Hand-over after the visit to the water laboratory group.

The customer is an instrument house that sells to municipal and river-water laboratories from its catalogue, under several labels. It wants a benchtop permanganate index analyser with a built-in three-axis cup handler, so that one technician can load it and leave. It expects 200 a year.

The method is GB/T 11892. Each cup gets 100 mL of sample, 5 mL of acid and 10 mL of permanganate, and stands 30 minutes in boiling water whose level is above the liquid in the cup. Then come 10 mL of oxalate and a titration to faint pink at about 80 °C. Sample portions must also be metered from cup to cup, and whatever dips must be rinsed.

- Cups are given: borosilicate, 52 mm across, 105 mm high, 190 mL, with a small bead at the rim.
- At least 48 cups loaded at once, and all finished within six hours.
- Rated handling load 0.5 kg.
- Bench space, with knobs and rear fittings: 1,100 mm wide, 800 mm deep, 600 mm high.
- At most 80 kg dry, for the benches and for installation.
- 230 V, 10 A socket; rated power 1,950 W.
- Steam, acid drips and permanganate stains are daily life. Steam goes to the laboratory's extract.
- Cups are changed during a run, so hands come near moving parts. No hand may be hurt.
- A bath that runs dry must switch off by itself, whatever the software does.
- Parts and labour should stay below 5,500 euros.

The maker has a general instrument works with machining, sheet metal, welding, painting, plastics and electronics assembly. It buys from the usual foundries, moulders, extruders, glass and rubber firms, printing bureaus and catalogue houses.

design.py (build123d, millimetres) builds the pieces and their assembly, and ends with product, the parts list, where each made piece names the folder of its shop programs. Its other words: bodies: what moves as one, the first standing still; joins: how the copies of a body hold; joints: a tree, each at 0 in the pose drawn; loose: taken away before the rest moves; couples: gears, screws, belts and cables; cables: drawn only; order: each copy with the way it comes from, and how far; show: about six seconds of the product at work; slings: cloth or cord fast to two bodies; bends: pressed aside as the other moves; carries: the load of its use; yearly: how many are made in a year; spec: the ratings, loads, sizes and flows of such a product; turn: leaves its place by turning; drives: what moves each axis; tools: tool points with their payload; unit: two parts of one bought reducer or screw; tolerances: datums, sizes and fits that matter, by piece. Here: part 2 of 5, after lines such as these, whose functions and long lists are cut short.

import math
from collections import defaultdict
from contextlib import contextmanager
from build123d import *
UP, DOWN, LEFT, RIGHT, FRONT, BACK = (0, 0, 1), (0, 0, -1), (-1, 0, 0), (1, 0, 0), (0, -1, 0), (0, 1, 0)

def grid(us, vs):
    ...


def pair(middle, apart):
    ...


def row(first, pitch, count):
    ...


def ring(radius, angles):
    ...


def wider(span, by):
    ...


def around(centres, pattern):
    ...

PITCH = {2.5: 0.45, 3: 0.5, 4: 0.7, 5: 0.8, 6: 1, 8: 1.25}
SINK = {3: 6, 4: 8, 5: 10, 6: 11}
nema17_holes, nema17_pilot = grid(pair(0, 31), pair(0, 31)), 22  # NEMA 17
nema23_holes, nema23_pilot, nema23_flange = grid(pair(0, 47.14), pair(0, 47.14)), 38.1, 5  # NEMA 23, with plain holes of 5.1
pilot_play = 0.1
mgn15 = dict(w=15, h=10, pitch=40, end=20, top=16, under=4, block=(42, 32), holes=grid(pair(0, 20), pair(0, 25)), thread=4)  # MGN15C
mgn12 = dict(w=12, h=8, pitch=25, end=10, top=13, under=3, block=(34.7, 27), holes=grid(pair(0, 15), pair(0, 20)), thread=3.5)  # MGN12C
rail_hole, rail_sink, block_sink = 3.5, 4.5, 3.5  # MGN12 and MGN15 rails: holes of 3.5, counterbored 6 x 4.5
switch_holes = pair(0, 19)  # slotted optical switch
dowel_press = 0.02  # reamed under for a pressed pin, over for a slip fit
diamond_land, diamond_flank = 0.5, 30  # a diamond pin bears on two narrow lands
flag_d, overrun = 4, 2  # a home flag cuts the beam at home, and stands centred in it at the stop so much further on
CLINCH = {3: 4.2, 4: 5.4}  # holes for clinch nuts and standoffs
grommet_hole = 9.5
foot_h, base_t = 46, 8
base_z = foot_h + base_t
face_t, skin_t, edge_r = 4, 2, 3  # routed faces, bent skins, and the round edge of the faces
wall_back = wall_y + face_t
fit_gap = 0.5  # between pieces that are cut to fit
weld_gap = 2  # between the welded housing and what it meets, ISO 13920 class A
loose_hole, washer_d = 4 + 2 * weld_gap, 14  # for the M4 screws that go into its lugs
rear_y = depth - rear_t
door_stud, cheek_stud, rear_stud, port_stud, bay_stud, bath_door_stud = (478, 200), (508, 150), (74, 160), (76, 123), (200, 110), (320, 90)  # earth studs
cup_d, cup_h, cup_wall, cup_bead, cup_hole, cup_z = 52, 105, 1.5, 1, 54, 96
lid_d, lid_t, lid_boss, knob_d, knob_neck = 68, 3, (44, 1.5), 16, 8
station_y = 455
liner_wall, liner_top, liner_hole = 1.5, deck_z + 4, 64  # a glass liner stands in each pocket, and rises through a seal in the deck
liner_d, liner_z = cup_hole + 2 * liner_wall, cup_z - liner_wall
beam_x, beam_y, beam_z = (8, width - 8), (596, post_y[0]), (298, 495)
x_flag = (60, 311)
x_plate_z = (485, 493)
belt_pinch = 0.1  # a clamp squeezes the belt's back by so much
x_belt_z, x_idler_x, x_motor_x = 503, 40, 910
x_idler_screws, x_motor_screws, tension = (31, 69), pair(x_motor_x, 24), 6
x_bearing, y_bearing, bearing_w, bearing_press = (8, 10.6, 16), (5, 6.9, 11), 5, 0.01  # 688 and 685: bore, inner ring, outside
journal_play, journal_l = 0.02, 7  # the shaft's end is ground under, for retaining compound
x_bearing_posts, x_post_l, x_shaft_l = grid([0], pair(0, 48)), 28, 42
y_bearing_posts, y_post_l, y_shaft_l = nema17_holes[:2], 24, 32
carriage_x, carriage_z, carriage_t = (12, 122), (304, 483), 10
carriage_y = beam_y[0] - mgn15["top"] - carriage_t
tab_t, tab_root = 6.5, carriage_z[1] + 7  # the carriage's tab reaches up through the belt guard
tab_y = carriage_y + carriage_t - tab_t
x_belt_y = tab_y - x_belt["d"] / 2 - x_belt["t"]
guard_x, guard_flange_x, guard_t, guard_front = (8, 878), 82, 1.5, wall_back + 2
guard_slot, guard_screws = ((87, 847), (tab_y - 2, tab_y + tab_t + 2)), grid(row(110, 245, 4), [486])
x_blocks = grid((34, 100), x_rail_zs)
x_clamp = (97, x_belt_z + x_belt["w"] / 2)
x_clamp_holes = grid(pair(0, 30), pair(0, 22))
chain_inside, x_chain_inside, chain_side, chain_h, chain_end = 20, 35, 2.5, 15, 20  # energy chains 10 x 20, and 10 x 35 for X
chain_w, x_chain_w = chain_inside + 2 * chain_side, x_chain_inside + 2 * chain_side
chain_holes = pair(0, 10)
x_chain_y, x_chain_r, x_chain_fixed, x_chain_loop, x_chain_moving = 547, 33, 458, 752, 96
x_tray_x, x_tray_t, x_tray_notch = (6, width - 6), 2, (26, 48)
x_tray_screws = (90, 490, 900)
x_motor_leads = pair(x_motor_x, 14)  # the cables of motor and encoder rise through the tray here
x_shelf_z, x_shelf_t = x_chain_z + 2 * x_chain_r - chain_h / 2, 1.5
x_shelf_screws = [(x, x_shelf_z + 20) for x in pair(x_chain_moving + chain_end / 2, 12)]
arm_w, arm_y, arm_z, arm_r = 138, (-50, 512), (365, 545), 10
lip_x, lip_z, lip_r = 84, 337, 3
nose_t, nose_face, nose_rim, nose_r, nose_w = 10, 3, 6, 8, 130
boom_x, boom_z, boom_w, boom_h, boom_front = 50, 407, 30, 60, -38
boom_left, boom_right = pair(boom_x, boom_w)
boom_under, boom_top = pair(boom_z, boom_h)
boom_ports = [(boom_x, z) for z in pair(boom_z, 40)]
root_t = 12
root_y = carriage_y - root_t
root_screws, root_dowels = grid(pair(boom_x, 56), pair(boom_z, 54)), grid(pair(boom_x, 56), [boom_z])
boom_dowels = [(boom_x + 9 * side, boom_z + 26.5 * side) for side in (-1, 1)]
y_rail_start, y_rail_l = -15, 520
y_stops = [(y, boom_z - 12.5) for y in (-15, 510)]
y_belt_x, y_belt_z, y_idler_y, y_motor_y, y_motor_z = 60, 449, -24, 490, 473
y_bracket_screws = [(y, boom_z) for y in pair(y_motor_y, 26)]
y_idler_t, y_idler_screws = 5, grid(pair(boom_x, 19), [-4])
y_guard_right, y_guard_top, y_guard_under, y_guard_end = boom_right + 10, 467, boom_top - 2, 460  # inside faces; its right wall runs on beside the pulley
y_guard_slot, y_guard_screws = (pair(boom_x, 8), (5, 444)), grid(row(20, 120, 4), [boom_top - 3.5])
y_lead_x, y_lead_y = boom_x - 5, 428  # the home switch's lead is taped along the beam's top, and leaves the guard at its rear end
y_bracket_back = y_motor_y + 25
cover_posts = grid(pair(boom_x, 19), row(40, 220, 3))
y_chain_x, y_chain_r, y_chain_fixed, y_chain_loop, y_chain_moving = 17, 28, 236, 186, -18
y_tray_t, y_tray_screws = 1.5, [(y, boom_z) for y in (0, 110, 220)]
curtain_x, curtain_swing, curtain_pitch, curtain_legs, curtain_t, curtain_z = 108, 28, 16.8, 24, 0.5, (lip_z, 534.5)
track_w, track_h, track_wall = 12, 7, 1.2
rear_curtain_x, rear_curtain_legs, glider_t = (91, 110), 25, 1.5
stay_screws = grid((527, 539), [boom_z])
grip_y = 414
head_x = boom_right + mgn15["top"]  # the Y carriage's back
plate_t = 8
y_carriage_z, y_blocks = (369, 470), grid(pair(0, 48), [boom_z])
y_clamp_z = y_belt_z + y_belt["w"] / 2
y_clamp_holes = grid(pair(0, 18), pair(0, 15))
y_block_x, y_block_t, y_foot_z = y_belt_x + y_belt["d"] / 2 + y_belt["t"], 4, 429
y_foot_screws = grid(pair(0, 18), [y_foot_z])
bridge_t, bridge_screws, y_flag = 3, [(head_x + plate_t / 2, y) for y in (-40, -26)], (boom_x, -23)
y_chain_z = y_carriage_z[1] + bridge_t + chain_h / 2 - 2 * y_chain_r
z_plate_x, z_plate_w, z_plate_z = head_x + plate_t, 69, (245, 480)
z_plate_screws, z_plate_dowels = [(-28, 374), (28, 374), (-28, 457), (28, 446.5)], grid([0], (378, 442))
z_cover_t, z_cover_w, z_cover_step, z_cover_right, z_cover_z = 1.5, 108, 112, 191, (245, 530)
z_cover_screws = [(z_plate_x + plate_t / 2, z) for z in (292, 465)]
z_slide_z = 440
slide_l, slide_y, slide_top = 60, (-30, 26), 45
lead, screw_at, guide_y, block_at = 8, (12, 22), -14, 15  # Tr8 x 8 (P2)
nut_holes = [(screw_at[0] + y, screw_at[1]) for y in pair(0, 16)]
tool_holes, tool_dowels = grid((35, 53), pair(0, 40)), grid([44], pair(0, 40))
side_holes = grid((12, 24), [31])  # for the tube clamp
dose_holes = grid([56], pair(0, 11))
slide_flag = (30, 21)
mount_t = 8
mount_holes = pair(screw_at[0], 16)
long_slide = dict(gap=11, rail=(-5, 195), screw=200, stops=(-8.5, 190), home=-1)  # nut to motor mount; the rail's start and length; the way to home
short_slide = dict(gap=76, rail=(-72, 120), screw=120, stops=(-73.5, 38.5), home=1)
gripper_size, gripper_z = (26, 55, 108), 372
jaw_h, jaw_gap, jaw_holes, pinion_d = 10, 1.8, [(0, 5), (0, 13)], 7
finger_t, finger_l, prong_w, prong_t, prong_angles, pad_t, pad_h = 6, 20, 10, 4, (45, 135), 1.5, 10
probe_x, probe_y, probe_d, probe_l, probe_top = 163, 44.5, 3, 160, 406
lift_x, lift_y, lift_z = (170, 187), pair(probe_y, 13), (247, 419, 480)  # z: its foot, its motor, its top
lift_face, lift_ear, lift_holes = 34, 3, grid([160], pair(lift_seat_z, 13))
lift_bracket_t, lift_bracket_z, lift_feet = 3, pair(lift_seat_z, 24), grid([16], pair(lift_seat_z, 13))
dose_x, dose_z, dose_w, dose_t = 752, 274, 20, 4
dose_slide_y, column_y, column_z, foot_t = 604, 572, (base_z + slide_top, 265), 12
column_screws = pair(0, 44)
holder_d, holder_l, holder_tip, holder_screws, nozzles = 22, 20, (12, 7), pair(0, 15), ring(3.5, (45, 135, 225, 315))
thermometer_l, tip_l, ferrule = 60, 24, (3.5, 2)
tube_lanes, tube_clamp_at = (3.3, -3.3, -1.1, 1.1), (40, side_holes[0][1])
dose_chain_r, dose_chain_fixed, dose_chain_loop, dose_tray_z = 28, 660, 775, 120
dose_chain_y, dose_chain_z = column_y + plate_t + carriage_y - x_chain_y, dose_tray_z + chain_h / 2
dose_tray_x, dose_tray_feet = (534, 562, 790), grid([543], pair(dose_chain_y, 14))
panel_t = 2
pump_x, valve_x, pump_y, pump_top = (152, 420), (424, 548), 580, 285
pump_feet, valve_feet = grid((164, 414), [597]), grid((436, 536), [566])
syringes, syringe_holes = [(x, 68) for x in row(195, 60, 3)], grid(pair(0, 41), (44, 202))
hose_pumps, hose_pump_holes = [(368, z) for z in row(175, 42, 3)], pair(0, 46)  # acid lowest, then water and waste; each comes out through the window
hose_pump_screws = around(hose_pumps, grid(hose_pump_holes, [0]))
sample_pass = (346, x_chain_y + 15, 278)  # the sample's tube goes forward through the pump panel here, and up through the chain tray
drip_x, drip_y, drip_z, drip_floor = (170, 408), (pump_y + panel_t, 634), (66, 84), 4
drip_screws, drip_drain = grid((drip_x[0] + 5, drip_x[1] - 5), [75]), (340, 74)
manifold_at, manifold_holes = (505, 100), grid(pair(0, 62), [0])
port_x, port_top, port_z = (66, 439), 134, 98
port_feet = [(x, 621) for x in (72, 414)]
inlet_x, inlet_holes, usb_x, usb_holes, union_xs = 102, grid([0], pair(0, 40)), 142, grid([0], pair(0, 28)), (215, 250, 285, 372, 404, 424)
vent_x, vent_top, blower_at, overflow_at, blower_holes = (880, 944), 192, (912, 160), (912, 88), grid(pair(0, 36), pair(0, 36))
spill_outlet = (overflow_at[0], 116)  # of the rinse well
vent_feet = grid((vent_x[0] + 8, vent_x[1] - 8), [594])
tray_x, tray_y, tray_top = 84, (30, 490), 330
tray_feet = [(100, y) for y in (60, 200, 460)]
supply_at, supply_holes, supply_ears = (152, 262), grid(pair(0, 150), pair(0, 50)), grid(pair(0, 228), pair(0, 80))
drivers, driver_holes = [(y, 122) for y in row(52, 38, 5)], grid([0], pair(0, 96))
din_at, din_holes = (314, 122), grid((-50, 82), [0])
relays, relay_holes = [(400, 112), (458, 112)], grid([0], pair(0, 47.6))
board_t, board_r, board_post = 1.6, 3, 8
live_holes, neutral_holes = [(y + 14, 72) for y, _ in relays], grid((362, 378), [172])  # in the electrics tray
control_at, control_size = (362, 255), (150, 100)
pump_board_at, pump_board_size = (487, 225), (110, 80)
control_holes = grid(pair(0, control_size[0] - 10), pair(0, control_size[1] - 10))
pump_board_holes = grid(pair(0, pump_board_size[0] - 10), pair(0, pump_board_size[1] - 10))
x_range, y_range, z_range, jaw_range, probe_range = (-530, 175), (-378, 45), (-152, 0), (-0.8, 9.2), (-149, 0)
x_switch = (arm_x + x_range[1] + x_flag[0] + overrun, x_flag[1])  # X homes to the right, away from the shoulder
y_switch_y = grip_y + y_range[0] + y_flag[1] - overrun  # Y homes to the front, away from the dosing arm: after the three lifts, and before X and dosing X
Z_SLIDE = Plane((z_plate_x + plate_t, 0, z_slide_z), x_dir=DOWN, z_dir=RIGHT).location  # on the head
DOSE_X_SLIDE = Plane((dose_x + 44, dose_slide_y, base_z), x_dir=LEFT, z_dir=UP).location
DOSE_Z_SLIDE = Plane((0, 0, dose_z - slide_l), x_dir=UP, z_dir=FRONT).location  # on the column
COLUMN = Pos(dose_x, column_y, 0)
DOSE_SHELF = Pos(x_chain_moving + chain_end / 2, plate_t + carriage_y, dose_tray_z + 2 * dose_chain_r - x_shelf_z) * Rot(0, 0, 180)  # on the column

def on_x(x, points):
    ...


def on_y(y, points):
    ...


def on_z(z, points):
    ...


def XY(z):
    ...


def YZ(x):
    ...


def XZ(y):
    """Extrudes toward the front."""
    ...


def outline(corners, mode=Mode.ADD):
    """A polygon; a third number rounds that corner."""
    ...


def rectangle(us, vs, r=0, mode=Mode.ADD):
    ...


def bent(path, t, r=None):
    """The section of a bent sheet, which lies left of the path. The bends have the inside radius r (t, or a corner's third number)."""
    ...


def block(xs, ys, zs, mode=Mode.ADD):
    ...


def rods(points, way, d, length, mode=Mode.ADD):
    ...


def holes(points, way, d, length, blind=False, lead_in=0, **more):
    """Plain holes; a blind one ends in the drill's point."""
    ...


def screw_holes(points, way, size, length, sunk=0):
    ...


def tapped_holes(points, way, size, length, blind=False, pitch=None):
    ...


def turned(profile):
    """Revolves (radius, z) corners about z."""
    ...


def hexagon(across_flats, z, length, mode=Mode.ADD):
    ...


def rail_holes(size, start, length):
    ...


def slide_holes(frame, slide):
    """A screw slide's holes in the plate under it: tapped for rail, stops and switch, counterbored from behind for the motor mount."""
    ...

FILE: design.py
def make_x_motor_plate():
    with BuildPart() as p:
        with BuildSketch(XY(x_plate_z[0])):
            outline([(x_motor_x - 31, x_belt_y - 31, 4), (x_motor_x + 31, x_belt_y - 31, 4), (x_motor_x + 31, beam_y[0]), (x_motor_x - 31, beam_y[0])])
        extrude(amount=plate_t)
        holes([(x_motor_x, x_belt_y, x_plate_z[0])], UP, nema23_pilot + pilot_play, plate_t, lead_in=0.5)
        tapped_holes(on_z(x_plate_z[0], around([(x_motor_x, x_belt_y)], nema23_holes)), UP, 5, plate_t)
        tapped_holes(on_z(x_plate_z[0], around([(x_motor_x, x_belt_y)], x_bearing_posts)), UP, 4, plate_t)
        tapped_holes(on_y(beam_y[0], grid(x_motor_screws, [sum(x_plate_z) / 2])), FRONT, 4, 12, blind=True)
    return p.part


def make_x_bearing_plate():  # it finds its place on the motor's shaft, and is then screwed tight
    with BuildPart() as p:
        with BuildSketch():
            RectangleRounded(26, 62, 8)
        extrude(amount=bearing_w)
        screw_holes(on_z(0, x_bearing_posts), UP, 4, bearing_w)
        holes([(0, 0, bearing_w)], DOWN, x_bearing[2] - bearing_press, bearing_w, lead_in=0.3, reamed=True)
    return p.part


def make_x_idler_plate():  # slides in the beam plate's slots to tension the belt
    left, right = x_idler_screws[0] - 7, x_idler_screws[1] + 7
    with BuildPart() as p:
        with BuildSketch(XY(x_plate_z[0])):
            outline([(left, x_belt_y - 12, 8), (x_idler_x + 14, x_belt_y - 12, 8), (right, beam_y[0] - 18, 8), (right, beam_y[0]), (left, beam_y[0])])
        extrude(amount=plate_t)
        tapped_holes([(x_idler_x, x_belt_y, x_plate_z[0])], UP, 5, plate_t)
        tapped_holes(on_y(beam_y[0], grid(x_idler_screws, [sum(x_plate_z) / 2])), FRONT, 4, 12, blind=True)
    return p.part


def make_x_carriage():
    (left, right), (under, top), tab = carriage_x, carriage_z, x_clamp[1] + 16
    with BuildPart() as p:
        with BuildSketch(XZ(carriage_y + carriage_t)):
            outline([(left, under, 5), (right, under, 5), (right, tab, 3), (x_clamp[0] - 22, tab, 3), (x_clamp[0] - 22, top, 6), (left, top, 5)])
        extrude(amount=carriage_t)
        block(carriage_x, (carriage_y, tab_y), (tab_root, tab), Mode.SUBTRACT)
        screw_holes(on_y(carriage_y, around(x_blocks, mgn15["holes"])), BACK, 3, carriage_t, sunk=block_sink)
        screw_holes(on_y(tab_y, around([x_clamp], x_clamp_holes)), BACK, 3, tab_t)
        tapped_holes(on_y(carriage_y, root_screws), BACK, 5, carriage_t)
        tapped_holes(on_y(carriage_y, x_shelf_screws), BACK, 4, carriage_t)
        holes(on_y(carriage_y, root_dowels), BACK, 4 - dowel_press, carriage_t, lead_in=0.3, reamed=True)
        holes(on_y(carriage_y, [x_flag]), BACK, flag_d - dowel_press, carriage_t, reamed=True)
    return p.part


def make_x_belt_guard():  # shuts belt, pulley and idler off from the slot; no gap is over 11
    top, back = beam_z[1], beam_y[0]
    with BuildPart() as p:
        with BuildSketch(YZ(guard_x[0])):
            bent([(back, top - 15), (back, top), (guard_front + guard_t, top), (guard_front + guard_t, top + 12)], guard_t)
        extrude(amount=guard_x[1] - guard_x[0])
        block((guard_x[0], guard_flange_x), (back - 5, back), (top - 15, top), Mode.SUBTRACT)
        with BuildSketch(XY(top)):
            rectangle(*guard_slot, 3)
            with Locations((x_idler_x, x_belt_y)):
                SlotCenterToCenter(tension, 26)
        extrude(amount=-guard_t, mode=Mode.SUBTRACT)
        screw_holes(on_y(back, guard_screws), FRONT, 3, guard_t)
    return p.part


def make_x_chain_tray():  # from side to side: it also shuts the room behind the slot off from all that lies below
    under, front = beam_z[0] - x_tray_t, wall_back + weld_gap
    with BuildPart() as p:
        with BuildSketch(YZ(x_tray_x[0])):
            bent([(beam_y[1], beam_z[0]), (front, beam_z[0]), (front, under - 10)], x_tray_t)
        extrude(amount=x_tray_x[1] - x_tray_x[0])
        block(x_tray_notch, (front, x_chain_y + x_chain_w / 2), (under - 10, beam_z[0]), Mode.SUBTRACT)  # the arm's cables rise here
        holes([*on_z(under, grid(x_motor_leads, [x_belt_y])), (x_switch[0], beam_y[0] - 3, under), (*sample_pass[:2], under)], UP, grommet_hole, x_tray_t)
        screw_holes(on_z(under, grid(x_tray_screws, [sum(beam_y) / 2])), UP, 4, x_tray_t)
        screw_holes(on_z(under, around([(x_chain_fixed + chain_end / 2, x_chain_y)], grid([0], chain_holes))), UP, 3, x_tray_t)
    return p.part


def make_x_chain_shelf():
    with BuildPart() as p:
        with BuildSketch(YZ(x_chain_moving - 2)):
            bent([(x_chain_y - x_chain_w / 2, x_shelf_z - x_shelf_t), (carriage_y, x_shelf_z - x_shelf_t), (carriage_y, x_shelf_screws[0][1] + 7)], x_shelf_t)
        extrude(amount=chain_end + 4)
        screw_holes(on_y(carriage_y, x_shelf_screws), FRONT, 4, x_shelf_t)
        holes(on_z(x_shelf_z, around([(x_chain_moving + chain_end / 2, x_chain_y)], grid([0], chain_holes))), DOWN, CLINCH[3], x_shelf_t)
    return p.part


# ======== Arm

def make_root_flange():
    with BuildPart() as p:
        with BuildSketch(XZ(carriage_y)):
            rectangle(pair(boom_x, 72), pair(boom_z, 72), 5)
        extrude(amount=root_t)
        screw_holes(on_y(carriage_y, boom_ports), FRONT, 6, root_t, sunk=6.5)
        screw_holes(on_y(carriage_y, root_screws), FRONT, 5, root_t)
        holes(on_y(carriage_y, root_dowels), FRONT, 4 + dowel_press, root_t, lead_in=0.5, reamed=True)
        holes(on_y(root_y, boom_dowels), BACK, 3 - dowel_press, root_t, lead_in=0.3, reamed=True)
    return p.part


def boom_section():
    """A two-cell extrusion with a screw port above and below."""
    with BuildSketch() as section:
        rectangle(pair(boom_x, boom_w), pair(boom_z, boom_h), 1)
        for side in (-1, 1):
            cell = [(-11, 4, 1), (11, 4, 1), (11, 23, 1), (6.5, 23, 1), (6.5, 14, 4), (-6.5, 14, 4), (-6.5, 23, 1), (-11, 23, 1)]
            outline([(boom_x + x, boom_z + side * z, r) for x, z, r in cell], Mode.SUBTRACT)
        with Locations(*boom_ports):
            Circle((6 - PITCH[6]) / 2, mode=Mode.SUBTRACT)
    return section.sketch


def make_y_beam():
    with BuildPart() as p:
        with BuildSketch(XZ(root_y)):
            add(boom_section())
        extrude(amount=root_y - boom_front)
        tapped_holes(on_y(root_y, boom_ports), FRONT, 6, 18)
        holes(on_y(root_y, boom_dowels), FRONT, 3 + dowel_press, 8, blind=True, lead_in=0.3, reamed=True)
        tapped_holes(on_x(boom_right, grid(rail_holes(mgn15, y_rail_start, y_rail_l), [boom_z])), LEFT, 3, 6.5, blind=True)
        tapped_holes(on_x(boom_right, stay_screws), LEFT, 3, 8, blind=True)
        tapped_holes(on_x(boom_right, y_stops), LEFT, 3, 4)
        tapped_holes(on_x(boom_left, y_bracket_screws + y_tray_screws), RIGHT, 4, 8, blind=True)
        tapped_holes(on_x(boom_left, y_guard_screws), RIGHT, 3, 6, blind=True)
        tapped_holes(on_z(boom_top, y_idler_screws + grid([boom_x + x for x in switch_holes], [y_switch_y])), DOWN, 3, 8)
        tapped_holes(on_z(boom_under, cover_posts), UP, 3, 8)
    return p.part


def make_y_motor_bracket():  # its back shuts the belt guard's end, and props its right wall
    with BuildPart() as p:
        with BuildSketch(XZ(y_motor_y + 21)):
            bent([(y_belt_x + 20.5, y_motor_z), (boom_left - panel_t, y_motor_z), (boom_left - panel_t, boom_z - 10)], panel_t)
        extrude(amount=42)
        with BuildSketch(YZ(boom_left + 7)):
            bent([(y_bracket_back, boom_top + 3), (y_bracket_back, y_motor_z), (y_motor_y, y_motor_z)], panel_t)
        extrude(amount=y_guard_right - 0.5 - boom_left - 7)
        holes([(y_belt_x, y_motor_y, y_motor_z)], DOWN, nema17_pilot + 0.4, panel_t)
        screw_holes(on_z(y_motor_z, around([(y_belt_x, y_motor_y)], nema17_holes)), DOWN, 3, panel_t)
        screw_holes(on_x(boom_left, y_bracket_screws), LEFT, 4, panel_t)
    return p.part


def make_y_bearing_plate():  # hangs on two of the motor's screws, which are tightened once it has found its place on the shaft
    with BuildPart() as p:
        with BuildSketch():
            outline([(-22, -22, 4), (-10, -22, 4), (10, -7, 6), (10, 7, 6), (-10, 22, 4), (-22, 22, 4)])
        extrude(amount=bearing_w)
        screw_holes(on_z(0, y_bearing_posts), UP, 3, bearing_w)
        holes([(0, 0, bearing_w)], DOWN, y_bearing[2] - bearing_press, bearing_w, lead_in=0.3, reamed=True)
    return p.part


def make_y_idler_plate():  # slides in its slots to tension the belt
    with BuildPart() as p:
        with BuildSketch(XY(boom_top)):
            rectangle((boom_left, y_belt_x + 8), (y_idler_y - 8, 6), 3)
            with Locations(*y_idler_screws):
                SlotCenterToCenter(tension, 3.6, rotation=90, mode=Mode.SUBTRACT)
        extrude(amount=y_idler_t)
        tapped_holes([(y_belt_x, y_idler_y, boom_top)], UP, 4, y_idler_t)
    return p.part


def make_y_belt_guard():  # a hood over belt, pulley and idler; no gap is over 10
    left, right, top = boom_left - guard_t, y_guard_right + guard_t, y_guard_top + guard_t
    with BuildPart() as p:
        with BuildSketch(XZ(y_bracket_back)):
            bent([(boom_left, boom_top - 9), (boom_left, y_guard_top), (y_guard_right, y_guard_top), (y_guard_right, y_guard_under)], guard_t)
        extrude(amount=y_bracket_back - boom_front)
        block((left, right), (y_guard_end, y_bracket_back), (y_guard_top - 3, top), Mode.SUBTRACT)
        block((left, boom_left), (y_guard_end, y_bracket_back), (boom_z, top), Mode.SUBTRACT)
        block((left, boom_left), (y_lead_y - 10, y_guard_end), (boom_z, boom_top + 7), Mode.SUBTRACT)  # for the home switch's lead
        with BuildSketch(XY(top)):
            rectangle(*y_guard_slot, 3)  # for the home flag
        extrude(amount=-guard_t, mode=Mode.SUBTRACT)
        screw_holes(on_x(boom_left, y_guard_screws), LEFT, 3, guard_t)
    return p.part


def make_y_chain_tray():
    top = y_chain_z - chain_h / 2
    with BuildPart() as p:
        with BuildSketch(XZ(y_chain_fixed + 4)):
            bent([(boom_left, boom_z - 8), (boom_left, top), (y_chain_x - chain_w / 2, top)], y_tray_t)
        extrude(amount=y_chain_fixed + 16)
        screw_holes(on_x(boom_left, y_tray_screws), LEFT, 4, y_tray_t)
        screw_holes(on_z(top, around([(y_chain_x, y_chain_fixed - chain_end / 2)], grid(chain_holes, [0]))), DOWN, 3, y_tray_t)
    return p.part


def make_arm_cover():
    under, top = arm_z
    with BuildPart() as p:
        with BuildSketch(XZ(arm_y[1])):
            bent([(arm_w, top), (0, top), (0, under), (lip_x, under, lip_r), (lip_x, lip_z)], skin_t, arm_r - skin_t)
        extrude(amount=arm_y[1] - arm_y[0] - nose_t)
        screw_holes(on_z(under, cover_posts), UP, 3, skin_t)
    return p.part


def make_nose():
    """Its tab at the top right hides the end of the curtain track."""
    (under, top), rim, tab = arm_z, nose_rim, arm_z[1] - skin_t - track_h
    with BuildPart() as p:
        with BuildSketch(XZ(arm_y[0] + nose_t)):
            outline([(arm_w, top), (0, top, arm_r), (0, under, arm_r), (lip_x, under, lip_r), (lip_x, lip_z), (nose_w, lip_z), (nose_w, tab), (arm_w, tab)])
        extrude(amount=nose_t)
        fillet([e for e in p.faces().sort_by(Axis.Y)[0].edges() if e.center().X < lip_x + 1], nose_r)
        with BuildSketch(XZ(arm_y[0] + nose_t)):
            outline([(arm_w + 1, top - rim), (rim, top - rim, 8), (rim, under + rim, 8), (lip_x + rim, under + rim, lip_r + rim), (lip_x + rim, lip_z - 1), (arm_w + 1, lip_z - 1)])
        extrude(amount=nose_t - nose_face, mode=Mode.SUBTRACT)
    return p.part


def track_section():
    """The gliders' channel, and a wing whose bright lip stiffens the cover's free edge."""
    (left, right), top, edge = pair(curtain_x, track_w), arm_z[1] - skin_t, arm_w - 1
    with BuildSketch() as section:
        outline([(left, top - track_h, 0.5), (right, top - track_h, 0.5), (right, top - track_wall, 0.4), (edge - track_wall, top - track_wall, 0.4),
                 (edge - track_wall, top - track_h, 0.5), (edge, top - track_h, 0.5), (edge, top, 0.5), (left, top, 0.5)])
        rectangle((left + track_wall, right - track_wall), (top - track_h + track_wall, top - track_wall), 0.4, Mode.SUBTRACT)
        rectangle(pair(curtain_x, 4), (top - track_h, top - track_h + 2 * track_wall), mode=Mode.SUBTRACT)
    return section.sketch


def make_curtain_track():
    with BuildPart() as p:
        with BuildSketch(XZ(arm_y[1])):
            add(track_section())
        extrude(amount=arm_y[1] - arm_y[0] - nose_t)
    return p.part


def curtain_folds():
    """From the tab on the nose to the tab on the Z cover."""
    (inner, outer), start, end = pair(curtain_x, curtain_swing), arm_y[0] + nose_face + curtain_t, grip_y - z_plate_w / 2 - z_cover_t
    pleats = [(outer if k % 2 else inner, start + curtain_pitch * k) for k in range(curtain_legs + 1)]
    return [(outer - 2, start), *pleats, (z_cover_step - 0.5, end), (z_plate_x + plate_t, end)]


def make_curtain():
    with BuildPart() as p:
        with BuildSketch(XY(curtain_z[0])):
            bent(curtain_folds(), curtain_t, 2)
        extrude(amount=curtain_z[1] - curtain_z[0])
    return p.part


def rear_pleats():
    """The front face of each pleat, from the back of the Z cover to the stay."""
    start = grip_y + z_plate_w / 2 + z_cover_t
    return row(start, (arm_y[1] - curtain_t - start) / (rear_curtain_legs - 1), rear_curtain_legs)


def make_rear_curtain():  # stacked behind the parked head, and drawn out as it goes forward
    (inner, outer), ys, path = rear_curtain_x, rear_pleats(), []
    for k, y in enumerate(ys):
        path += [(outer, y + curtain_t), (inner, y + curtain_t)] if k % 2 else [(inner, y), (outer, y)]
    with BuildPart() as p:
        with BuildSketch(XY(curtain_z[0])):
            bent([(z_plate_x + plate_t, ys[0]), *path[1:]], curtain_t, (ys[1] - ys[0] - curtain_t) / 2)
        extrude(amount=curtain_z[1] - curtain_z[0])
    return p.part


def make_curtain_stay():
    with BuildPart() as p:
        with BuildSketch(XY(boom_z - 6)):
            bent([(boom_right, stay_screws[-1][0] + 6), (boom_right, arm_y[1]), (rear_curtain_x[1], arm_y[1])], skin_t)
        extrude(amount=22)
        with BuildSketch(XZ(arm_y[1] + skin_t)):
            rectangle(rear_curtain_x, curtain_z, 3)
        extrude(amount=skin_t)
        screw_holes(on_x(boom_right, stay_screws), RIGHT, 3, skin_t)
    return p.part


# ======== Head

def make_y_carriage():
    face = head_x + plate_t
    with BuildPart() as p:
        with BuildSketch(YZ(head_x)):
            rectangle(pair(0, 90), y_carriage_z, 2)
        extrude(amount=plate_t)
        screw_holes(on_x(face, around(y_blocks, mgn15["holes"]) + y_foot_screws), LEFT, 3, plate_t, sunk=block_sink)
        tapped_holes(on_x(face, z_plate_screws), LEFT, 4, plate_t)
        holes(on_x(face, z_plate_dowels), LEFT, 4 - dowel_press, plate_t, lead_in=0.3, reamed=True)
        tapped_holes(on_z(y_carriage_z[1], bridge_screws), DOWN, 3, 9, blind=True)
    return p.part


def make_y_belt_block():  # its foot reaches under the belt guard to the carriage
    face, (under, step) = y_block_x + y_block_t, pair(y_foot_z, 8)
    with BuildPart() as p:
        with BuildSketch(YZ(y_block_x)):
            rectangle(pair(0, 28), (under, y_clamp_z + 11.5), 2)
        extrude(amount=head_x - y_block_x)
        block((face, head_x), pair(0, 28), (step, y_guard_top), Mode.SUBTRACT)
        screw_holes(on_x(face, around([(0, y_clamp_z)], y_clamp_holes)), LEFT, 3, y_block_t)
        tapped_holes(on_x(head_x, y_foot_screws), LEFT, 3, 6.5, blind=True)
    return p.part


def make_y_chain_bridge():
    top = y_carriage_z[1] + bridge_t
    with BuildPart() as p:
        with BuildSketch(XY(y_carriage_z[1])):
            rectangle((y_chain_x - chain_w / 2, head_x + plate_t), (y_chain_moving - chain_end, y_chain_moving), 2)
            rectangle((head_x - 6, head_x + plate_t), (-45, y_chain_moving), 2)
        extrude(amount=bridge_t)
        screw_holes(on_z(top, bridge_screws), DOWN, 3, bridge_t)
        tapped_holes(on_z(top, around([(y_chain_x, y_chain_moving - chain_end / 2)], grid(chain_holes, [0]))), DOWN, 3, bridge_t)
        holes([(*y_flag, top)], DOWN, flag_d - dowel_press, bridge_t, reamed=True)
    return p.part

def make_z_plate():
    face = z_plate_x + plate_t
    with BuildPart() as p:
        block((z_plate_x, face), pair(0, z_plate_w), z_plate_z)
        slide_holes(Z_SLIDE, long_slide)
        tapped_holes(on_x(face, lift_feet), LEFT, 3, plate_t)
        screw_holes(on_x(face, z_plate_screws), LEFT, 4, plate_t, sunk=4.5)
        holes(on_x(z_plate_x, z_plate_dowels), RIGHT, 4 + dowel_press, plate_t, lead_in=0.5, reamed=True)
        tapped_holes(on_y(-z_plate_w / 2, z_cover_screws), BACK, 3, 7, blind=True)
        tapped_holes(on_y(z_plate_w / 2, z_cover_screws), FRONT, 3, 7, blind=True)
    return p.part


def make_probe_bracket():
    face, (under, top) = z_plate_x + plate_t, lift_bracket_z
    with BuildPart() as p:
        with BuildSketch(XY(under)):
            bent([(lift_x[0], lift_face), (face, lift_face), (face, lift_feet[0][0] - 6)], lift_bracket_t, 4)
        extrude(amount=top - under)
        screw_holes(on_x(face, lift_feet), RIGHT, 3, lift_bracket_t)
        holes(on_y(lift_face, lift_holes), FRONT, CLINCH[3], lift_bracket_t)
    return p.part


def make_z_cover():
    narrow, wide = z_plate_w / 2 + z_cover_t, z_cover_w / 2
    front = [(z_plate_x + fit_gap, -narrow), (z_cover_step, -narrow), (z_cover_step, -wide), (z_cover_right, -wide)]
    with BuildPart() as p:
        with BuildSketch(XY(z_cover_z[0])):
            bent(front + [(x, -y) for x, y in front[::-1]], z_cover_t)
        extrude(amount=z_cover_z[1] - z_cover_z[0])
        screw_holes(on_y(-narrow, z_cover_screws), BACK, 3, 2 * narrow)
    return p.part


def make_z_cover_lid():
    with BuildPart() as p:
        with BuildSketch(XY(z_cover_z[1] - z_cover_t)):
            rectangle((z_cover_step + z_cover_t, z_cover_right - z_cover_t), pair(0, z_cover_w - 2 * z_cover_t), z_cover_t)
        extrude(amount=z_cover_t)
    return p.part


def make_motor_mount():
    with BuildPart() as p:
        with BuildSketch(YZ(-mount_t)):
            outline([(screw_at[0] - 22, 0), (screw_at[0] + 22, 0), (screw_at[0] + 22, 43, 3), (screw_at[0] - 22, 43, 3)])
        extrude(amount=mount_t)
        holes(on_x(-mount_t, [screw_at]), RIGHT, nema17_pilot + pilot_play, mount_t, lead_in=0.5)
        screw_holes(on_x(0, around([screw_at], nema17_holes)), LEFT, 3, mount_t, sunk=4)
        tapped_holes(on_z(0, grid([-mount_t / 2], mount_holes)), UP, 4, 8, blind=True)
    return p.part


def make_nut_slide():
    under = mgn12["top"]
    with BuildPart() as p:
        with BuildSketch(XY(under)):
            rectangle((0, slide_l), slide_y, 2)
        extrude(amount=slide_top - under)
        holes(on_x(0, [screw_at]), RIGHT, 10.3, slide_l, lead_in=0.5)
        tapped_holes(on_x(0, nut_holes), RIGHT, 3, 8, blind=True)
        screw_holes(on_z(slide_top, around([(block_at, guide_y)], mgn12["holes"])), DOWN, 3, slide_top - under, sunk=slide_top - under - 9)
        tapped_holes(on_z(slide_top, tool_holes + dose_holes), DOWN, 3, 9, blind=True)
        holes(on_z(slide_top, tool_dowels), DOWN, 3 - dowel_press, 7, blind=True, lead_in=0.3, reamed=True)
        tapped_holes(on_y(slide_y[1], side_holes), FRONT, 3, 7, blind=True)
        holes([(*slide_flag, under)], UP, flag_d - dowel_press, 6, blind=True, reamed=True)
    return p.part


def make_finger():
    """Two padded prongs, square to each other, centre a cup and take it under its rim, two pins take a lid by its knob."""
    inner = cup_d / 2 + pad_t
    with BuildPart() as p:
        with BuildSketch(XY(-finger_t)):
            outline([(-11, jaw_gap / 2 + 0.1, 1), (11, jaw_gap / 2 + 0.1, 1), (28, 17.5, 2), (18.5, 27, 2), (-18.5, 27, 2), (-28, 17.5, 2)])
        extrude(amount=finger_t)
        with BuildSketch():
            for angle in prong_angles:
                with Locations(Rot(0, 0, angle)):
                    rectangle((inner, inner + prong_t), pair(0, prong_w), 0.5)
            with Locations(*ring(knob_d / 2 + 2.5, (45, 135))):
                Circle(2.5)
        extrude(amount=-finger_t - finger_l)
        screw_holes(on_z(0, jaw_holes), DOWN, 3, finger_t)
    return p.part


def make_finger_pad():
    with BuildPart() as p:
        block((cup_d / 2, cup_d / 2 + pad_t), pair(0, prong_w - 1), (0, pad_h))
    return p.part


# ======== Dosing arm

def make_column_foot():
    back = dose_slide_y - column_y
    with BuildPart() as p:
        with BuildSketch(XY(column_z[0])):
            outline([(-30, plate_t), (30, plate_t), (30, plate_t + 18, 6), (16, back + 27, 4), (-16, back + 27, 4), (-30, plate_t + 18, 6)])
        extrude(amount=foot_t)
        screw_holes([(COLUMN.inverse() * DOSE_X_SLIDE * Pos(x, y, slide_top)).position for x, y in tool_holes], UP, 3, foot_t)
        holes([(COLUMN.inverse() * DOSE_X_SLIDE * Pos(x, y, slide_top)).position for x, y in tool_dowels], UP, 3 + dowel_press, foot_t, lead_in=0.5, reamed=True)
        tapped_holes(on_y(plate_t, grid(column_screws, [column_z[0] + foot_t / 2])), BACK, 4, 11, blind=True)
    return p.part


def make_dosing_column():
    with BuildPart() as p:
        block(pair(0, z_plate_w), (0, plate_t), column_z)
        slide_holes(DOSE_Z_SLIDE, short_slide)
        tapped_holes([(DOSE_SHELF * Pos(at)).position for at in on_y(carriage_y, x_shelf_screws)], FRONT, 4, plate_t)
        screw_holes(on_y(0, grid(column_screws, [column_z[0] + foot_t / 2])), BACK, 4, plate_t, sunk=4.5)
    return p.part


def make_dosing_chain_tray():
    (left, riser, right), under = dose_tray_x, dose_tray_z - panel_t
    with BuildPart() as p:
        with BuildSketch(XZ(dose_chain_y + chain_w / 2 + 1)):
            bent([(left, base_z), (riser, base_z), (riser, under), (right, under)], panel_t)
        extrude(amount=chain_w + 2)
        screw_holes(on_z(base_z, dose_tray_feet), UP, 4, panel_t)
        screw_holes(on_z(under, around([(dose_chain_fixed + chain_end / 2, dose_chain_y)], grid([0], chain_holes))), UP, 3, panel_t)
    return p.part


def make_tube_clamp():  # on the dosing slide's side; its slit grips the four tubes where their hanging loop ends
    side, (y, z) = slide_y[1], tube_clamp_at
    with BuildPart() as p:
        with BuildSketch(XY(z - 8)):
            outline([(7, side), (42, side), (42, y + 4, 2), (32, y + 4, 2), (32, side + 4, 2), (7, side + 4)])
        extrude(amount=16)
        block((32, 42), pair(y, 1.9), (z - 4.5, z + 8), Mode.SUBTRACT)
        screw_holes(on_y(side, side_holes), BACK, 3, 4)
    return p.part


def make_dosing_arm():
    root = column_y - slide_top - station_y
    with BuildPart() as p:
        with BuildSketch():
            outline([(-dose_w / 2, -16, 5), (dose_w / 2, -16, 5), (dose_w / 2, root), (-dose_w / 2, root)])
        extrude(amount=dose_t)
        block(pair(0, dose_w), (root - 6, root), (-8, 0))
        holes(on_z(0, nozzles), UP, 2.5, dose_t)
        screw_holes(on_z(0, grid([0], holder_screws)), UP, 3, dose_t)
        screw_holes([(y, root, x - slide_l) for x, y in dose_holes], FRONT, 3, 6)
    return p.part


def make_nozzle_holder():
    with BuildPart() as p:
        turned([(0, 0), (holder_d / 2, 0), (holder_d / 2, holder_tip[1] - holder_l), (holder_tip[0] / 2, -holder_l), (0, -holder_l)])
        holes(on_z(0, nozzles), DOWN, 2.1, holder_l)
        holes(on_z(0, nozzles), DOWN, ferrule[0] + 0.1, ferrule[1], blind=True)  # the arm shuts the tubes' ferrules in here
        tapped_holes(on_z(0, grid([0], holder_screws)), DOWN, 3, 7, blind=True)
    return p.part


# ======== Panels and boards

def on_tray(at):
    """A place on the electrics tray, z out of its face."""
    return Plane((tray_x, *at), x_dir=FRONT, z_dir=LEFT).location


def tray_points(centres, pattern):
    return [(on_tray(at) * Pos(u, v)).position for at in centres for u, v in pattern]


tray_nuts = tray_points([supply_at], supply_ears) + tray_points(drivers, driver_holes) + tray_points([din_at], din_holes) + tray_points(relays, relay_holes)
port_nuts = around([(inlet_x, port_z)], inlet_holes) + around([(usb_x, port_z)], usb_holes)


def make_electrics_tray():
    with BuildPart() as p:
        with BuildSketch(XZ(tray_y[1])):
            bent([(tray_x, tray_top), (tray_x, base_z), (tray_x + 26, base_z)], panel_t)
        extrude(amount=tray_y[1] - tray_y[0])
        screw_holes(on_z(base_z, tray_feet), UP, 4, panel_t)
        holes(tray_points([supply_at], supply_holes), RIGHT, 9, panel_t)
        holes(tray_nuts, RIGHT, CLINCH[4], panel_t)
        holes(on_x(tray_x, live_holes + neutral_holes), RIGHT, grommet_hole, panel_t)
        holes(tray_points([control_at], control_holes), RIGHT, CLINCH[3], panel_t)
    return p.part


def make_supply_plate():
    """The supply is screwed on from behind, and comes out with it through the door."""
    with BuildPart() as p:
        with BuildSketch():
            RectangleRounded(240, 115, 3)
        extrude(amount=panel_t)
        screw_holes(on_z(0, supply_holes + supply_ears), UP, 4, panel_t)
    return p.part


def make_pump_panel():
    """It comes out backward between two posts, after the port panel. Its left flange walls the wet parts off from the mains inlet."""
    left = pump_x[0] + 3 * panel_t
    with BuildPart() as p:
        with BuildSketch(YZ(left)):
            bent([(pump_y, pump_top), (pump_y, base_z), (pump_y + 24, base_z)], panel_t)
        extrude(amount=pump_x[1] - left)
        with BuildSketch(XY(base_z + 6)):
            bent([(pump_x[0], drip_y[1]), (pump_x[0], pump_y), (left, pump_y)], panel_t)
        extrude(amount=pump_top - base_z - 6)
        with BuildSketch(XZ(pump_y + panel_t)):
            with Locations(*syringes):
                rectangle(pair(0, 30), (38, 208), 2)
        extrude(amount=panel_t, mode=Mode.SUBTRACT)
        screw_holes(on_z(base_z, pump_feet), UP, 4, panel_t)
        screw_holes(on_y(pump_y, around(syringes, syringe_holes) + drip_screws), BACK, 3, panel_t)
        holes(on_y(pump_y, hose_pumps), BACK, 29, panel_t)
        holes(on_y(pump_y, [sample_pass[::2]]), BACK, grommet_hole, panel_t)
        holes(on_y(pump_y, hose_pump_screws), BACK, CLINCH[3], panel_t)
    return p.part


def make_drip_tray():
    """Under syringes, pumps and their fittings; it drains through the port panel."""
    with BuildPart() as p:
        with BuildSketch(XY(drip_z[0])):
            rectangle(drip_x, drip_y, 1)
        extrude(amount=drip_z[1] - drip_z[0])
        with BuildSketch(XY(drip_z[0] + drip_floor)):
            rectangle(wider(drip_x, -10), (drip_y[0] + 3, drip_y[1] - 8), 8)
        extrude(amount=drip_z[1] - drip_z[0], mode=Mode.SUBTRACT)
        tapped_holes(on_y(drip_y[0], drip_screws), BACK, 3, 8, blind=True)
        tapped_holes(on_y(drip_y[1], [drip_drain]), FRONT, 6, 8)
    return p.part


def make_valve_panel():
    """Manifold and pump board are screwed on from behind; the board's plugs look through the upper window."""
    x, z = pump_board_at
    with BuildPart() as p:
        with BuildSketch(YZ(valve_x[0])):
            bent([(pump_y - 22, base_z), (pump_y + panel_t, base_z), (pump_y + panel_t, pump_top)], panel_t)
        extrude(amount=valve_x[1] - valve_x[0])
        with BuildSketch(XZ(pump_y + panel_t)):
            rectangle(pair(x, 106), pair(z, 56), 4)
            rectangle(pair(x, 88), pair(z, 80), 4)
            rectangle(pair(x, 106), (140, 165), 8)  # hoses and leads pass here
        extrude(amount=panel_t, mode=Mode.SUBTRACT)
        screw_holes(on_z(base_z, valve_feet), UP, 4, panel_t)
        holes(on_y(pump_y, around([manifold_at], manifold_holes) + around([pump_board_at], pump_board_holes)), BACK, CLINCH[3], panel_t)
    return p.part


def make_port_panel():
    with BuildPart() as p:
        with BuildSketch(YZ(port_x[0])):
            bent([(rear_y - 25, base_z), (rear_y, base_z), (rear_y, port_top)], panel_t)
        extrude(amount=port_x[1] - port_x[0])
        with BuildSketch(XZ(rear_y)):
            rectangle(pair(inlet_x, 47.5), pair(port_z, 28.5), 1)  # IEC 60320 C14 module
            rectangle(pair(usb_x, 16.5), pair(port_z, 18.5), 1)
        extrude(amount=panel_t, mode=Mode.SUBTRACT)
        screw_holes(on_z(base_z, port_feet), UP, 4, panel_t)
        holes(on_y(rear_y, port_nuts), FRONT, CLINCH[3], panel_t)
        holes(on_y(rear_y, grid(union_xs, [port_z])), FRONT, 10.2, panel_t)
        holes(on_y(rear_y, [port_stud]), FRONT, 4, panel_t)
        holes(on_y(rear_y, [drip_drain]), FRONT, 15, panel_t)
    return p.part


def make_vent_panel():
    """Carries the bath's steam blower, and the overflow outlets of bath and rinse well."""
    with BuildPart() as p:
        with BuildSketch(YZ(vent_x[0])):
            bent([(vent_feet[0][1] - 8, base_z), (rear_y, base_z), (rear_y, vent_top)], panel_t)
        extrude(amount=vent_x[1] - vent_x[0])
        screw_holes(on_z(base_z, vent_feet), UP, 4, panel_t)
        screw_holes(on_y(rear_y, around([blower_at], blower_holes)), FRONT, 3, panel_t)
        holes(on_y(rear_y, [blower_at]), FRONT, 19.5, panel_t)
        holes(on_y(rear_y, [overflow_at]), FRONT, 16.3, panel_t)
        holes(on_y(rear_y, [spill_outlet]), FRONT, 10.2, panel_t)
    return p.part


def circuit_board(size, mounting):
    with BuildPart() as p:
        with BuildSketch():
            RectangleRounded(*size, board_r)
        extrude(amount=board_t)
        holes(on_z(0, mounting), UP, 3.2, board_t)
    return p.part


def make_control_board():
    return circuit_board(control_size, control_holes)


def make_pump_board():
    return circuit_board(pump_board_size, pump_board_holes)


# ======== Bought pieces, to their catalogue sizes

CAP = {3: (5.5, 2.5), 4: (7, 3), 5: (8.5, 4), 6: (10, 5)}  # ISO 4762: head, key
BUTTON = {3: (5.7, 1.65, 2), 4: (7.6, 2.2, 2.5)}  # ISO 7380: head, height, key


def shank(d, length):
    return [(0, -length), (0.39 * d, -length), (d / 2, 0.12 * d - length)]


def make_cap_screw(d, length):
    head, key = CAP[d]
    with BuildPart() as p:
        turned([*shank(d, length), (d / 2, 0), (head / 2, 0), (head / 2, 0.9 * d), (head / 2 - 0.1 * d, d), (0, d)])
        hexagon(key, 0.45 * d, d, Mode.SUBTRACT)
    return p.part


def make_button_screw(d, length):
    head, high, key = BUTTON[d]
    with BuildPart() as p:
        turned([*shank(d, length), (d / 2, 0), (head / 2, 0), (head / 2, 0.15 * high), (0.42 * head, 0.6 * high), (0.24 * head, high), (0, high)])
        hexagon(key, 0.35 * high, high, Mode.SUBTRACT)
    return p.part


def make_washer_screw(length):
    with BuildPart() as p:
        with Locations((0, 0, 1.2)):
            add(make_button_screw(4, length + 1.2))
        rods([(0, 0, 0)], UP, washer_d, 1.2)
    return p.part


def make_countersunk_screw(d, length):
    with BuildPart() as p:
        turned([*shank(d, length), (d / 2, -0.62 * d), (1.12 * d, 0), (0, 0)])
        hexagon(BUTTON[d][2], -0.44 * d, d, Mode.SUBTRACT)
    return p.part


def make_set_screw(d, length):
    with BuildPart() as p:
        turned([*shank(d, length), (d / 2, 0), (0, 0)])
        hexagon(d / 2, -d / 2, d, Mode.SUBTRACT)
    return p.part


def make_nut(d, high, flats=None):
    with BuildPart() as p:
        hexagon(flats or CAP[d][0], 0, high)
        holes([(0, 0, 0)], UP, d, high)
    return p.part


def make_clinch_nut(d, body, high):
    with BuildPart() as p:
        turned([(d / 2, -0.9), (CLINCH[d] / 2, -0.9), (CLINCH[d] / 2, 0), (body / 2, 0), (body / 2, high), (d / 2, high)])
    return p.part


def make_ring_terminal():
    """Its barrel points along x."""
    with BuildPart() as p:
        rods([(0, 0, 0)], UP, 8, 0.8)
        block((0, 9), pair(0, 3.5), (0, 0.8))
        rods([(7, 0, 2.1)], RIGHT, 4, 9)
        holes([(0, 0, 0)], UP, 4.3, 0.8)
    return p.part


def make_tube_end(length, bore=1):
    """A 2 mm tube, or a sensor's sheath, with its ferrule."""
    d, high = ferrule
    with BuildPart() as p:
        turned([(bore / 2, 0), (d / 2, 0), (d / 2, -high), (1, -high - 0.45), (1, -length), (bore / 2, -length)])
    return p.part


def make_sample_probe():
    """A stiff tube under a threaded hub, whose swivelling barb points to -x."""
    with BuildPart() as p:
        add(make_fitting(6, 8, (6, 6), stem=(probe_d, probe_l)))
        rods([(0, 0, 9)], LEFT, 2.6, 7)
        holes([(0, 0, 10)], DOWN, 1.6, probe_l + 10)
        holes([(0, 0, 9)], LEFT, 1.5, 7)
    return p.part


def lift_runner(zs, play=0, mode=Mode.ADD):
    """The carriage's neck and nut, or the room that they run in."""
    block((lift_x[0] - 1, lift_x[0] + 4), pair(probe_y, 4 + 2 * play), zs, mode)
    block(wider((lift_x[0] + 3, lift_x[1] - 3), play), pair(probe_y, 9 + 2 * play), zs, mode)


def make_probe_lift():
    """A slotted track round the lead screw, with motor, driver and two bus sockets on top."""
    foot, motor, top = lift_z
    with BuildPart() as p:
        block(lift_x, lift_y, (foot, motor))
        block(lift_x, (lift_face, lift_y[1]), (motor, top))
        block((lift_holes[0][0] - 7, lift_x[0]), (lift_face, lift_face + lift_ear), (motor, lift_bracket_z[1]))
        lift_runner((probe_top - 6.5 + probe_range[0], probe_top + 10.5), 0.04, Mode.SUBTRACT)
        screw_holes(on_y(lift_face, lift_holes), BACK, 3, lift_ear)
    return p.part


def make_probe_carriage():
    with BuildPart() as p:
        lift_runner((probe_top - 6, probe_top + 10))
        block((probe_x - 6, lift_x[0] - 0.5), pair(probe_y, 11), (probe_top - 6, probe_top))
        holes([(probe_x, probe_y, probe_top)], DOWN, 6, 6)
    return p.part


def make_dowel(d, length):
    with BuildPart() as p:
        turned([(0, 0), (0.4 * d, 0), (d / 2, 0.1 * d), (d / 2, length - 0.1 * d), (0.4 * d, length), (0, length)])
    return p.part


def make_diamond_pin(d, length):
    """Half is a round shank; the head bears only toward +y and -y, and is free along x."""
    half, edge = diamond_land / 2, math.sqrt(d ** 2 - diamond_land ** 2) / 2
    waist = half + edge * math.tan(math.radians(diamond_flank))
    with BuildPart() as p:
        add(make_dowel(d, length))
        with BuildSketch(XY(length / 2)):
            for side in (-1, 1):
                outline([(side * x, y) for x, y in ((half, d), (half, edge), (waist, 0), (half, -edge), (half, -d), (d, -d), (d, d))])
        extrude(amount=length / 2, mode=Mode.SUBTRACT)
    return p.part


def make_spacer(d, bore, length):
    with BuildPart() as p:
        turned([(bore / 2, 0), (d / 2, 0), (d / 2, length), (bore / 2, length)])
    return p.part


def make_hex_post(d, length):
    with BuildPart() as p:
        hexagon(CAP[d][0], 0, length)
        rods([(0, 0, 0)], DOWN, d, 6)
        holes([(0, 0, length)], DOWN, d, 8)
    return p.part


def make_foot():
    with BuildPart() as p:
        turned([(0, 2 - foot_h), (12, 2 - foot_h), (13, -foot_h), (19, -foot_h, 3), (24, 0), (4, 0), (4, 10), (0, 10)])
    return p.part


def make_cup():
    r, bead = cup_d / 2, 2
    with BuildPart() as p:
        turned([(0, 0), (r, 0, 5), (r, cup_h - bead), (r + cup_bead, cup_h - bead, 0.8), (r + cup_bead, cup_h, 0.8), (r - cup_wall, cup_h), (r - cup_wall, 2, 3.5), (0, 2)])
    return p.part


def make_liner():
    r, top = liner_d / 2, liner_top - liner_z
    with BuildPart() as p:
        turned([(0, 0), (r, 0, 3), (r, top), (r - liner_wall, top, 1), (r - liner_wall, liner_wall, 1.5), (0, liner_wall)])
    return p.part


def make_liner_seal():
    """Its groove takes the deck, its lip the liner."""
    lip, groove = liner_d / 2 - 0.6, liner_hole / 2
    with BuildPart() as p:
        turned([(lip, 0), (groove - 1.2, 0), (groove - 1.2, -face_t - 1), (groove + 2, -face_t - 1), (groove + 2, -face_t), (groove, -face_t), (groove, 0), (groove + 3, 0), (groove + 2, 1.2), (lip, 1.2)])
    return p.part


def make_stir_bar():
    with BuildPart() as p:
        with BuildSketch(YZ(-12.5)):
            with Locations((0, 3.5)):
                RegularPolygon(3.5, 8, major_radius=False, rotation=22.5)
        extrude(amount=25)
    return p.part


def make_knob():
    with BuildPart() as p:
        with Locations((0, 0, knob_d / 2 + 0.5)):
            Sphere(knob_d / 2)
        rods([(0, 0, 0)], UP, knob_neck, knob_d / 2)
        holes([(0, 0, 0)], UP, 4, 7.2)
    return p.part


def rail_section(size, play=0):
    w, h = size["w"] / 2 + play, size["h"]
    side = [(w, 0), (w, h - 4 + play), (w - 1, h - 3.5 + play), (w - 1, h - 2 - play), (w, h - 1.5 - play), (w, h + play)]
    return side + [(-y, z) for y, z in side[::-1]]


def make_rail(size, length):
    with BuildPart() as p:
        with BuildSketch(YZ(0)):
            outline(rail_section(size))
        extrude(amount=length)
        seats = on_z(size["h"], grid(rail_holes(size, 0, length), [0]))
        holes(seats, DOWN, rail_hole, size["h"])
        holes(seats, DOWN, SINK[3], rail_sink)
    return p.part


def make_rail_block(size):
    length, w = size["block"]
    with BuildPart() as p:
        block(pair(0, length - 13), pair(0, w), (size["under"], size["top"]))
        block(pair(0, length), pair(0, w - 1), (size["under"], size["top"] - 0.5))  # ball returns and wipers
        with BuildSketch(YZ(-length / 2)):
            outline(rail_section(size, 0.03))
        extrude(amount=length, mode=Mode.SUBTRACT)
        holes(on_z(size["top"], size["holes"]), DOWN, 3, size["thread"])
    return p.part


def make_stop_pin():
    with BuildPart() as p:
        turned([(0, -4), (1.5, -4), (1.5, 0), (4, 0), (4, 11, 1), (0, 11)])
    return p.part


def make_home_switch():
    with BuildPart() as p:
        block((-3, 3), pair(0, 25), (0, 2.5))
        block((-3, 3), pair(0, 13.2), (0, 10))
        block((-3, 3), pair(0, 6), (3, 10), Mode.SUBTRACT)
        screw_holes(on_z(0, grid([0], switch_holes)), UP, 3, 2.5)
    return p.part


def octagon(side, corner):
    a, b = side / 2, side / 2 - corner
    outline([(a, -b), (a, b), (b, a), (-b, a), (-a, b), (-a, -b), (-b, -a), (b, -a)])


def nema23_corners(z):
    """Behind its flange, the large motor's corners are hollowed for the screws' heads."""
    with BuildSketch(XY(z)) as corners:
        with Locations(*[(math.copysign(28, u), math.copysign(28, v)) for u, v in nema23_holes]):
            RectangleRounded(19, 19, 5)
    extrude(corners.sketch, -60, mode=Mode.SUBTRACT)


def make_stator(side, length, shaft, plug=True):
    """A square motor's case: its face on z = 0, its plug toward +x."""
    large, bell = side > 50, min(8, length / 3)
    with BuildPart() as p:
        with BuildSketch(XY(0), XY(bell - length)):
            octagon(side, 3)
        extrude(amount=-bell)
        with BuildSketch():
            octagon(side, 6)
        extrude(amount=-length)
        rods([(0, 0, 0)], UP, nema23_pilot if large else nema17_pilot, 1.8)
        if plug:
            block((side / 2, side / 2 + 6), pair(0, 16), (-length, 7 - length))
        holes([(0, 0, 2)], DOWN, shaft + 0.06, 2 + bell)
        holes([(0, 0, -bell)], DOWN, 0.6 * side, length - 2 * bell)
        if large:
            nema23_corners(-nema23_flange)
            holes(on_z(0, nema23_holes), DOWN, 5.1, nema23_flange)
        else:
            holes(on_z(0, nema17_holes), DOWN, 3, 5)
    return p.part


def make_rotor(side, length, shaft, reach, flat=20, journal=False):
    bell, end = min(8, length / 3), (shaft - journal_play * journal) / 2
    shoulder = [(shaft / 2, reach - journal_l), (end, reach - journal_l)] if journal else []
    with BuildPart() as p:
        turned([(0, bell - length + 0.05), (0.3 * side - 0.2, bell - length + 0.05), (0.3 * side - 0.2, -bell - 0.05), (shaft / 2, -bell - 0.05),
                *shoulder, (end, reach - 0.5), (end - 0.5, reach), (0, reach)])
        if flat:
            block(pair(0, shaft), (shaft / 2 - 0.5, shaft), (3, flat), Mode.SUBTRACT)
    return p.part


def make_encoder(side, plug_behind=False):
    with BuildPart() as p:
        with BuildSketch():
            octagon(side, 6)
        extrude(amount=-20)
        chamfer(p.faces().sort_by(Axis.Z)[0].edges(), 2)
        if side > 50:
            nema23_corners(0)
        block(*(((-8, 8), (-4, 4), (-26, -20)) if plug_behind else ((side / 2, side / 2 + 6), (-8, 8), (-14, -6))))
    return p.part


def make_bearing_ring(size, outer):
    bore, race, outside = size
    return make_spacer(outside, race + 0.4, bearing_w) if outer else make_spacer(race, bore, bearing_w)


def make_brake():
    with BuildPart() as p:
        turned([(0, 0), (20.5, 0), (20.5, -4), (17, -4), (17, -8), (19, -8), (19, -26, 1), (0, -26)])
    return p.part


def make_lead_nut():
    """Flange, body, and the sprung half that takes up the backlash."""
    with BuildPart() as p:
        turned([(4, 3.5), (11, 3.5), (11, 0), (5.1, 0), (5.1, -12), (4.7, -12), (4.7, -19), (5.1, -19), (5.1, -26), (4, -26)])
        screw_holes(on_z(0, grid(pair(0, 16), [0])), UP, 3, 3.5)
    return p.part


def toothed_wheel(belt, z):
    """Teeth between two flanges, from z up."""
    r, w = belt["d"] / 2, belt["w"] + 1
    turned([(0, z), (r + 2.5, z), (r + 2.5, z + 1), (r, z + 1), (r, z + 1 + w), (r + 2.5, z + 1 + w), (r + 2.5, z + 2 + w), (0, z + 2 + w)])
    holes(on_z(z + 1, ring(r - 0.1 * belt["pitch"], row(9, 360 / belt["teeth"], belt["teeth"]))), UP, 0.56 * belt["pitch"], w)


def make_pulley(belt, bore, set_screw):
    with BuildPart() as p:
        toothed_wheel(belt, 7)
        rods([(0, 0, 0)], UP, belt["d"] + 4, 7)
        holes([(0, 0, 0)], UP, bore, 30)
        holes([(0, 0, 3.5)], BACK, set_screw, 15)
    return p.part


def make_idler(belt):
    with BuildPart() as p:
        toothed_wheel(belt, 0)
        holes([(0, 0, 0)], UP, 7.06, 30)
    return p.part


def make_idler_race(belt, bore, under):
    """The inner rings of the idler's two ball bearings, with their spacer and washer."""
    top = belt["w"] + 3.3
    with BuildPart() as p:
        turned([(bore / 2, -under), (bore + 1, -under), (bore + 1, -0.8), (4.5, -0.8), (4.5, -0.3), (3.5, -0.3), (3.5, top), (4.5, top), (4.5, top + 1.7), (bore / 2, top + 1.7)])
    return p.part


def make_belt(belt, span):  # the back alone; its teeth lie in the grooves of wheels and clamp
    with BuildPart() as p:
        with BuildSketch():
            with Locations((span / 2, 0)):
                SlotCenterToCenter(span, belt["d"] + 2 * belt["t"])
                SlotCenterToCenter(span, belt["d"], mode=Mode.SUBTRACT)
        extrude(amount=belt["w"])
    return p.part


def make_belt_clamp(belt, size, pattern):
    with BuildPart() as p:
        block(pair(0, size[0]), pair(0, size[1]), (belt_pinch - belt["t"], 4))
        block(pair(0, size[0]), pair(0, belt["w"] + 0.5), (-belt["t"], 0), Mode.SUBTRACT)
        count = int(size[0] / belt["pitch"]) - 1
        for x in row(-belt["pitch"] * (count - 1) / 2, belt["pitch"], count):
            block(pair(x, 0.6 * belt["pitch"]), pair(0, belt["w"] + 0.5), (0, belt["tooth"]), Mode.SUBTRACT)
        holes(on_z(4, pattern), DOWN, 3, 4 + belt["t"])
    return p.part


def make_energy_chain(fixed, loop, moving, r, w=chain_w):
    """The lower run goes from its fixed end to the loop, the upper one comes back to the moving end."""
    h, lower, turn, upper = chain_h / 2, loop - fixed, math.pi * r, loop - moving

    def link(s):
        a = min(max(s - lower, 0), turn) / r
        x = fixed + min(s, lower) + r * math.sin(a) - max(s - lower - turn, 0)
        return Location((x, r - r * math.cos(a)), math.degrees(a))

    joints = row(chain_end + 2, 18, int((lower + turn + upper - 2 * chain_end - 4) / 18) + 1)
    with BuildPart() as p:
        with BuildSketch(XZ(w / 2), XZ(chain_side - w / 2)):
            bent([(fixed, -h), (loop + r + h, -h), (loop + r + h, 2 * r + h), (moving, 2 * r + h)], chain_h, r - h)
            with Locations(*[link(s) for s in joints]):
                outline([(-2, h + 1), (0, h - 4), (2, h + 1)], Mode.SUBTRACT)
                outline([(-1, -h - 1), (1, -h - 1), (0, 4 - h)], Mode.SUBTRACT)
        extrude(amount=chain_side)
        with BuildSketch(XZ(w / 2 - 1)):
            with Locations(*[link(s + 9) for s in joints[:-1]]):
                rectangle((-4, 4), (h - 2.2, h - 0.4))
                rectangle((-4, 4), (0.4 - h, 2.2 - h))
            rectangle((fixed, fixed + chain_end), (-h, 4.4 - h))
            rectangle((moving, moving + chain_end), (2 * r - h, 2 * r + 2 - h))
        extrude(amount=w - 2)
        screw_holes(on_z(-h, grid([fixed + chain_end / 2], chain_holes)), UP, 3, 2)
        with BuildSketch(XY(2 - h)):  # pockets for two nuts
            with Locations(*grid([fixed + chain_end / 2], chain_holes)):
                RegularPolygon(2.85, 6, major_radius=False)
        extrude(amount=2.4, mode=Mode.SUBTRACT)
        screw_holes(on_z(2 * r - h, grid([moving + chain_end / 2], chain_holes)), UP, 3, 2)
    return p.part


def make_glider():
    """The head rides on the track's lips; the tab is fast to a pleat."""
    with BuildPart() as p:
        turned([(0, 2), (3, 2), (3, 0), (1.8, 0), (1.8, -2.2), (0, -2.2)])
        block(pair(0, 10), pair(0, glider_t), (-6.7, -2.2))
    return p.part


def make_gripper():
    w, l, h = gripper_size
    with BuildPart() as p:
        with BuildSketch():
            RectangleRounded(w, l, 2)
        extrude(amount=h)
        block(pair(0, 8.1), pair(0, l - 2), (0, 2), Mode.SUBTRACT)
        block(pair(0, 14.1), pair(0, l - 2), (2, 11.1), Mode.SUBTRACT)
        holes([(0, 0, 11)], UP, 4.06, 6)
        screw_holes([(w / 2, y, z_slide_z - x - gripper_z) for x, y in tool_holes], LEFT, 3, w, sunk=8)
        holes([(-w / 2, y, z_slide_z - x - gripper_z) for x, y in tool_dowels], RIGHT, 3 + dowel_press, 7, lead_in=0.3)
        rods([(0, -l / 2, h - 12)], FRONT, 9, 4)
    return p.part


def make_jaw():
    ys = (jaw_gap / 2, jaw_gap / 2 + 16)
    with BuildPart() as p:
        block(pair(0, 14), ys, (-jaw_h, -0.05))
        block(pair(0, 8), ys, (-1, 3))
        block(pair(0, 14), ys, (2.03, 6.05))
        block((pinion_d / 2 + 0.05, 7), (-12, ys[1]), (7, 11.05))  # its rack
        block((pinion_d / 2 + 0.05, 7), ys, (6, 8))
        holes(on_z(-jaw_h, jaw_holes), UP, 3, 6)
    return p.part
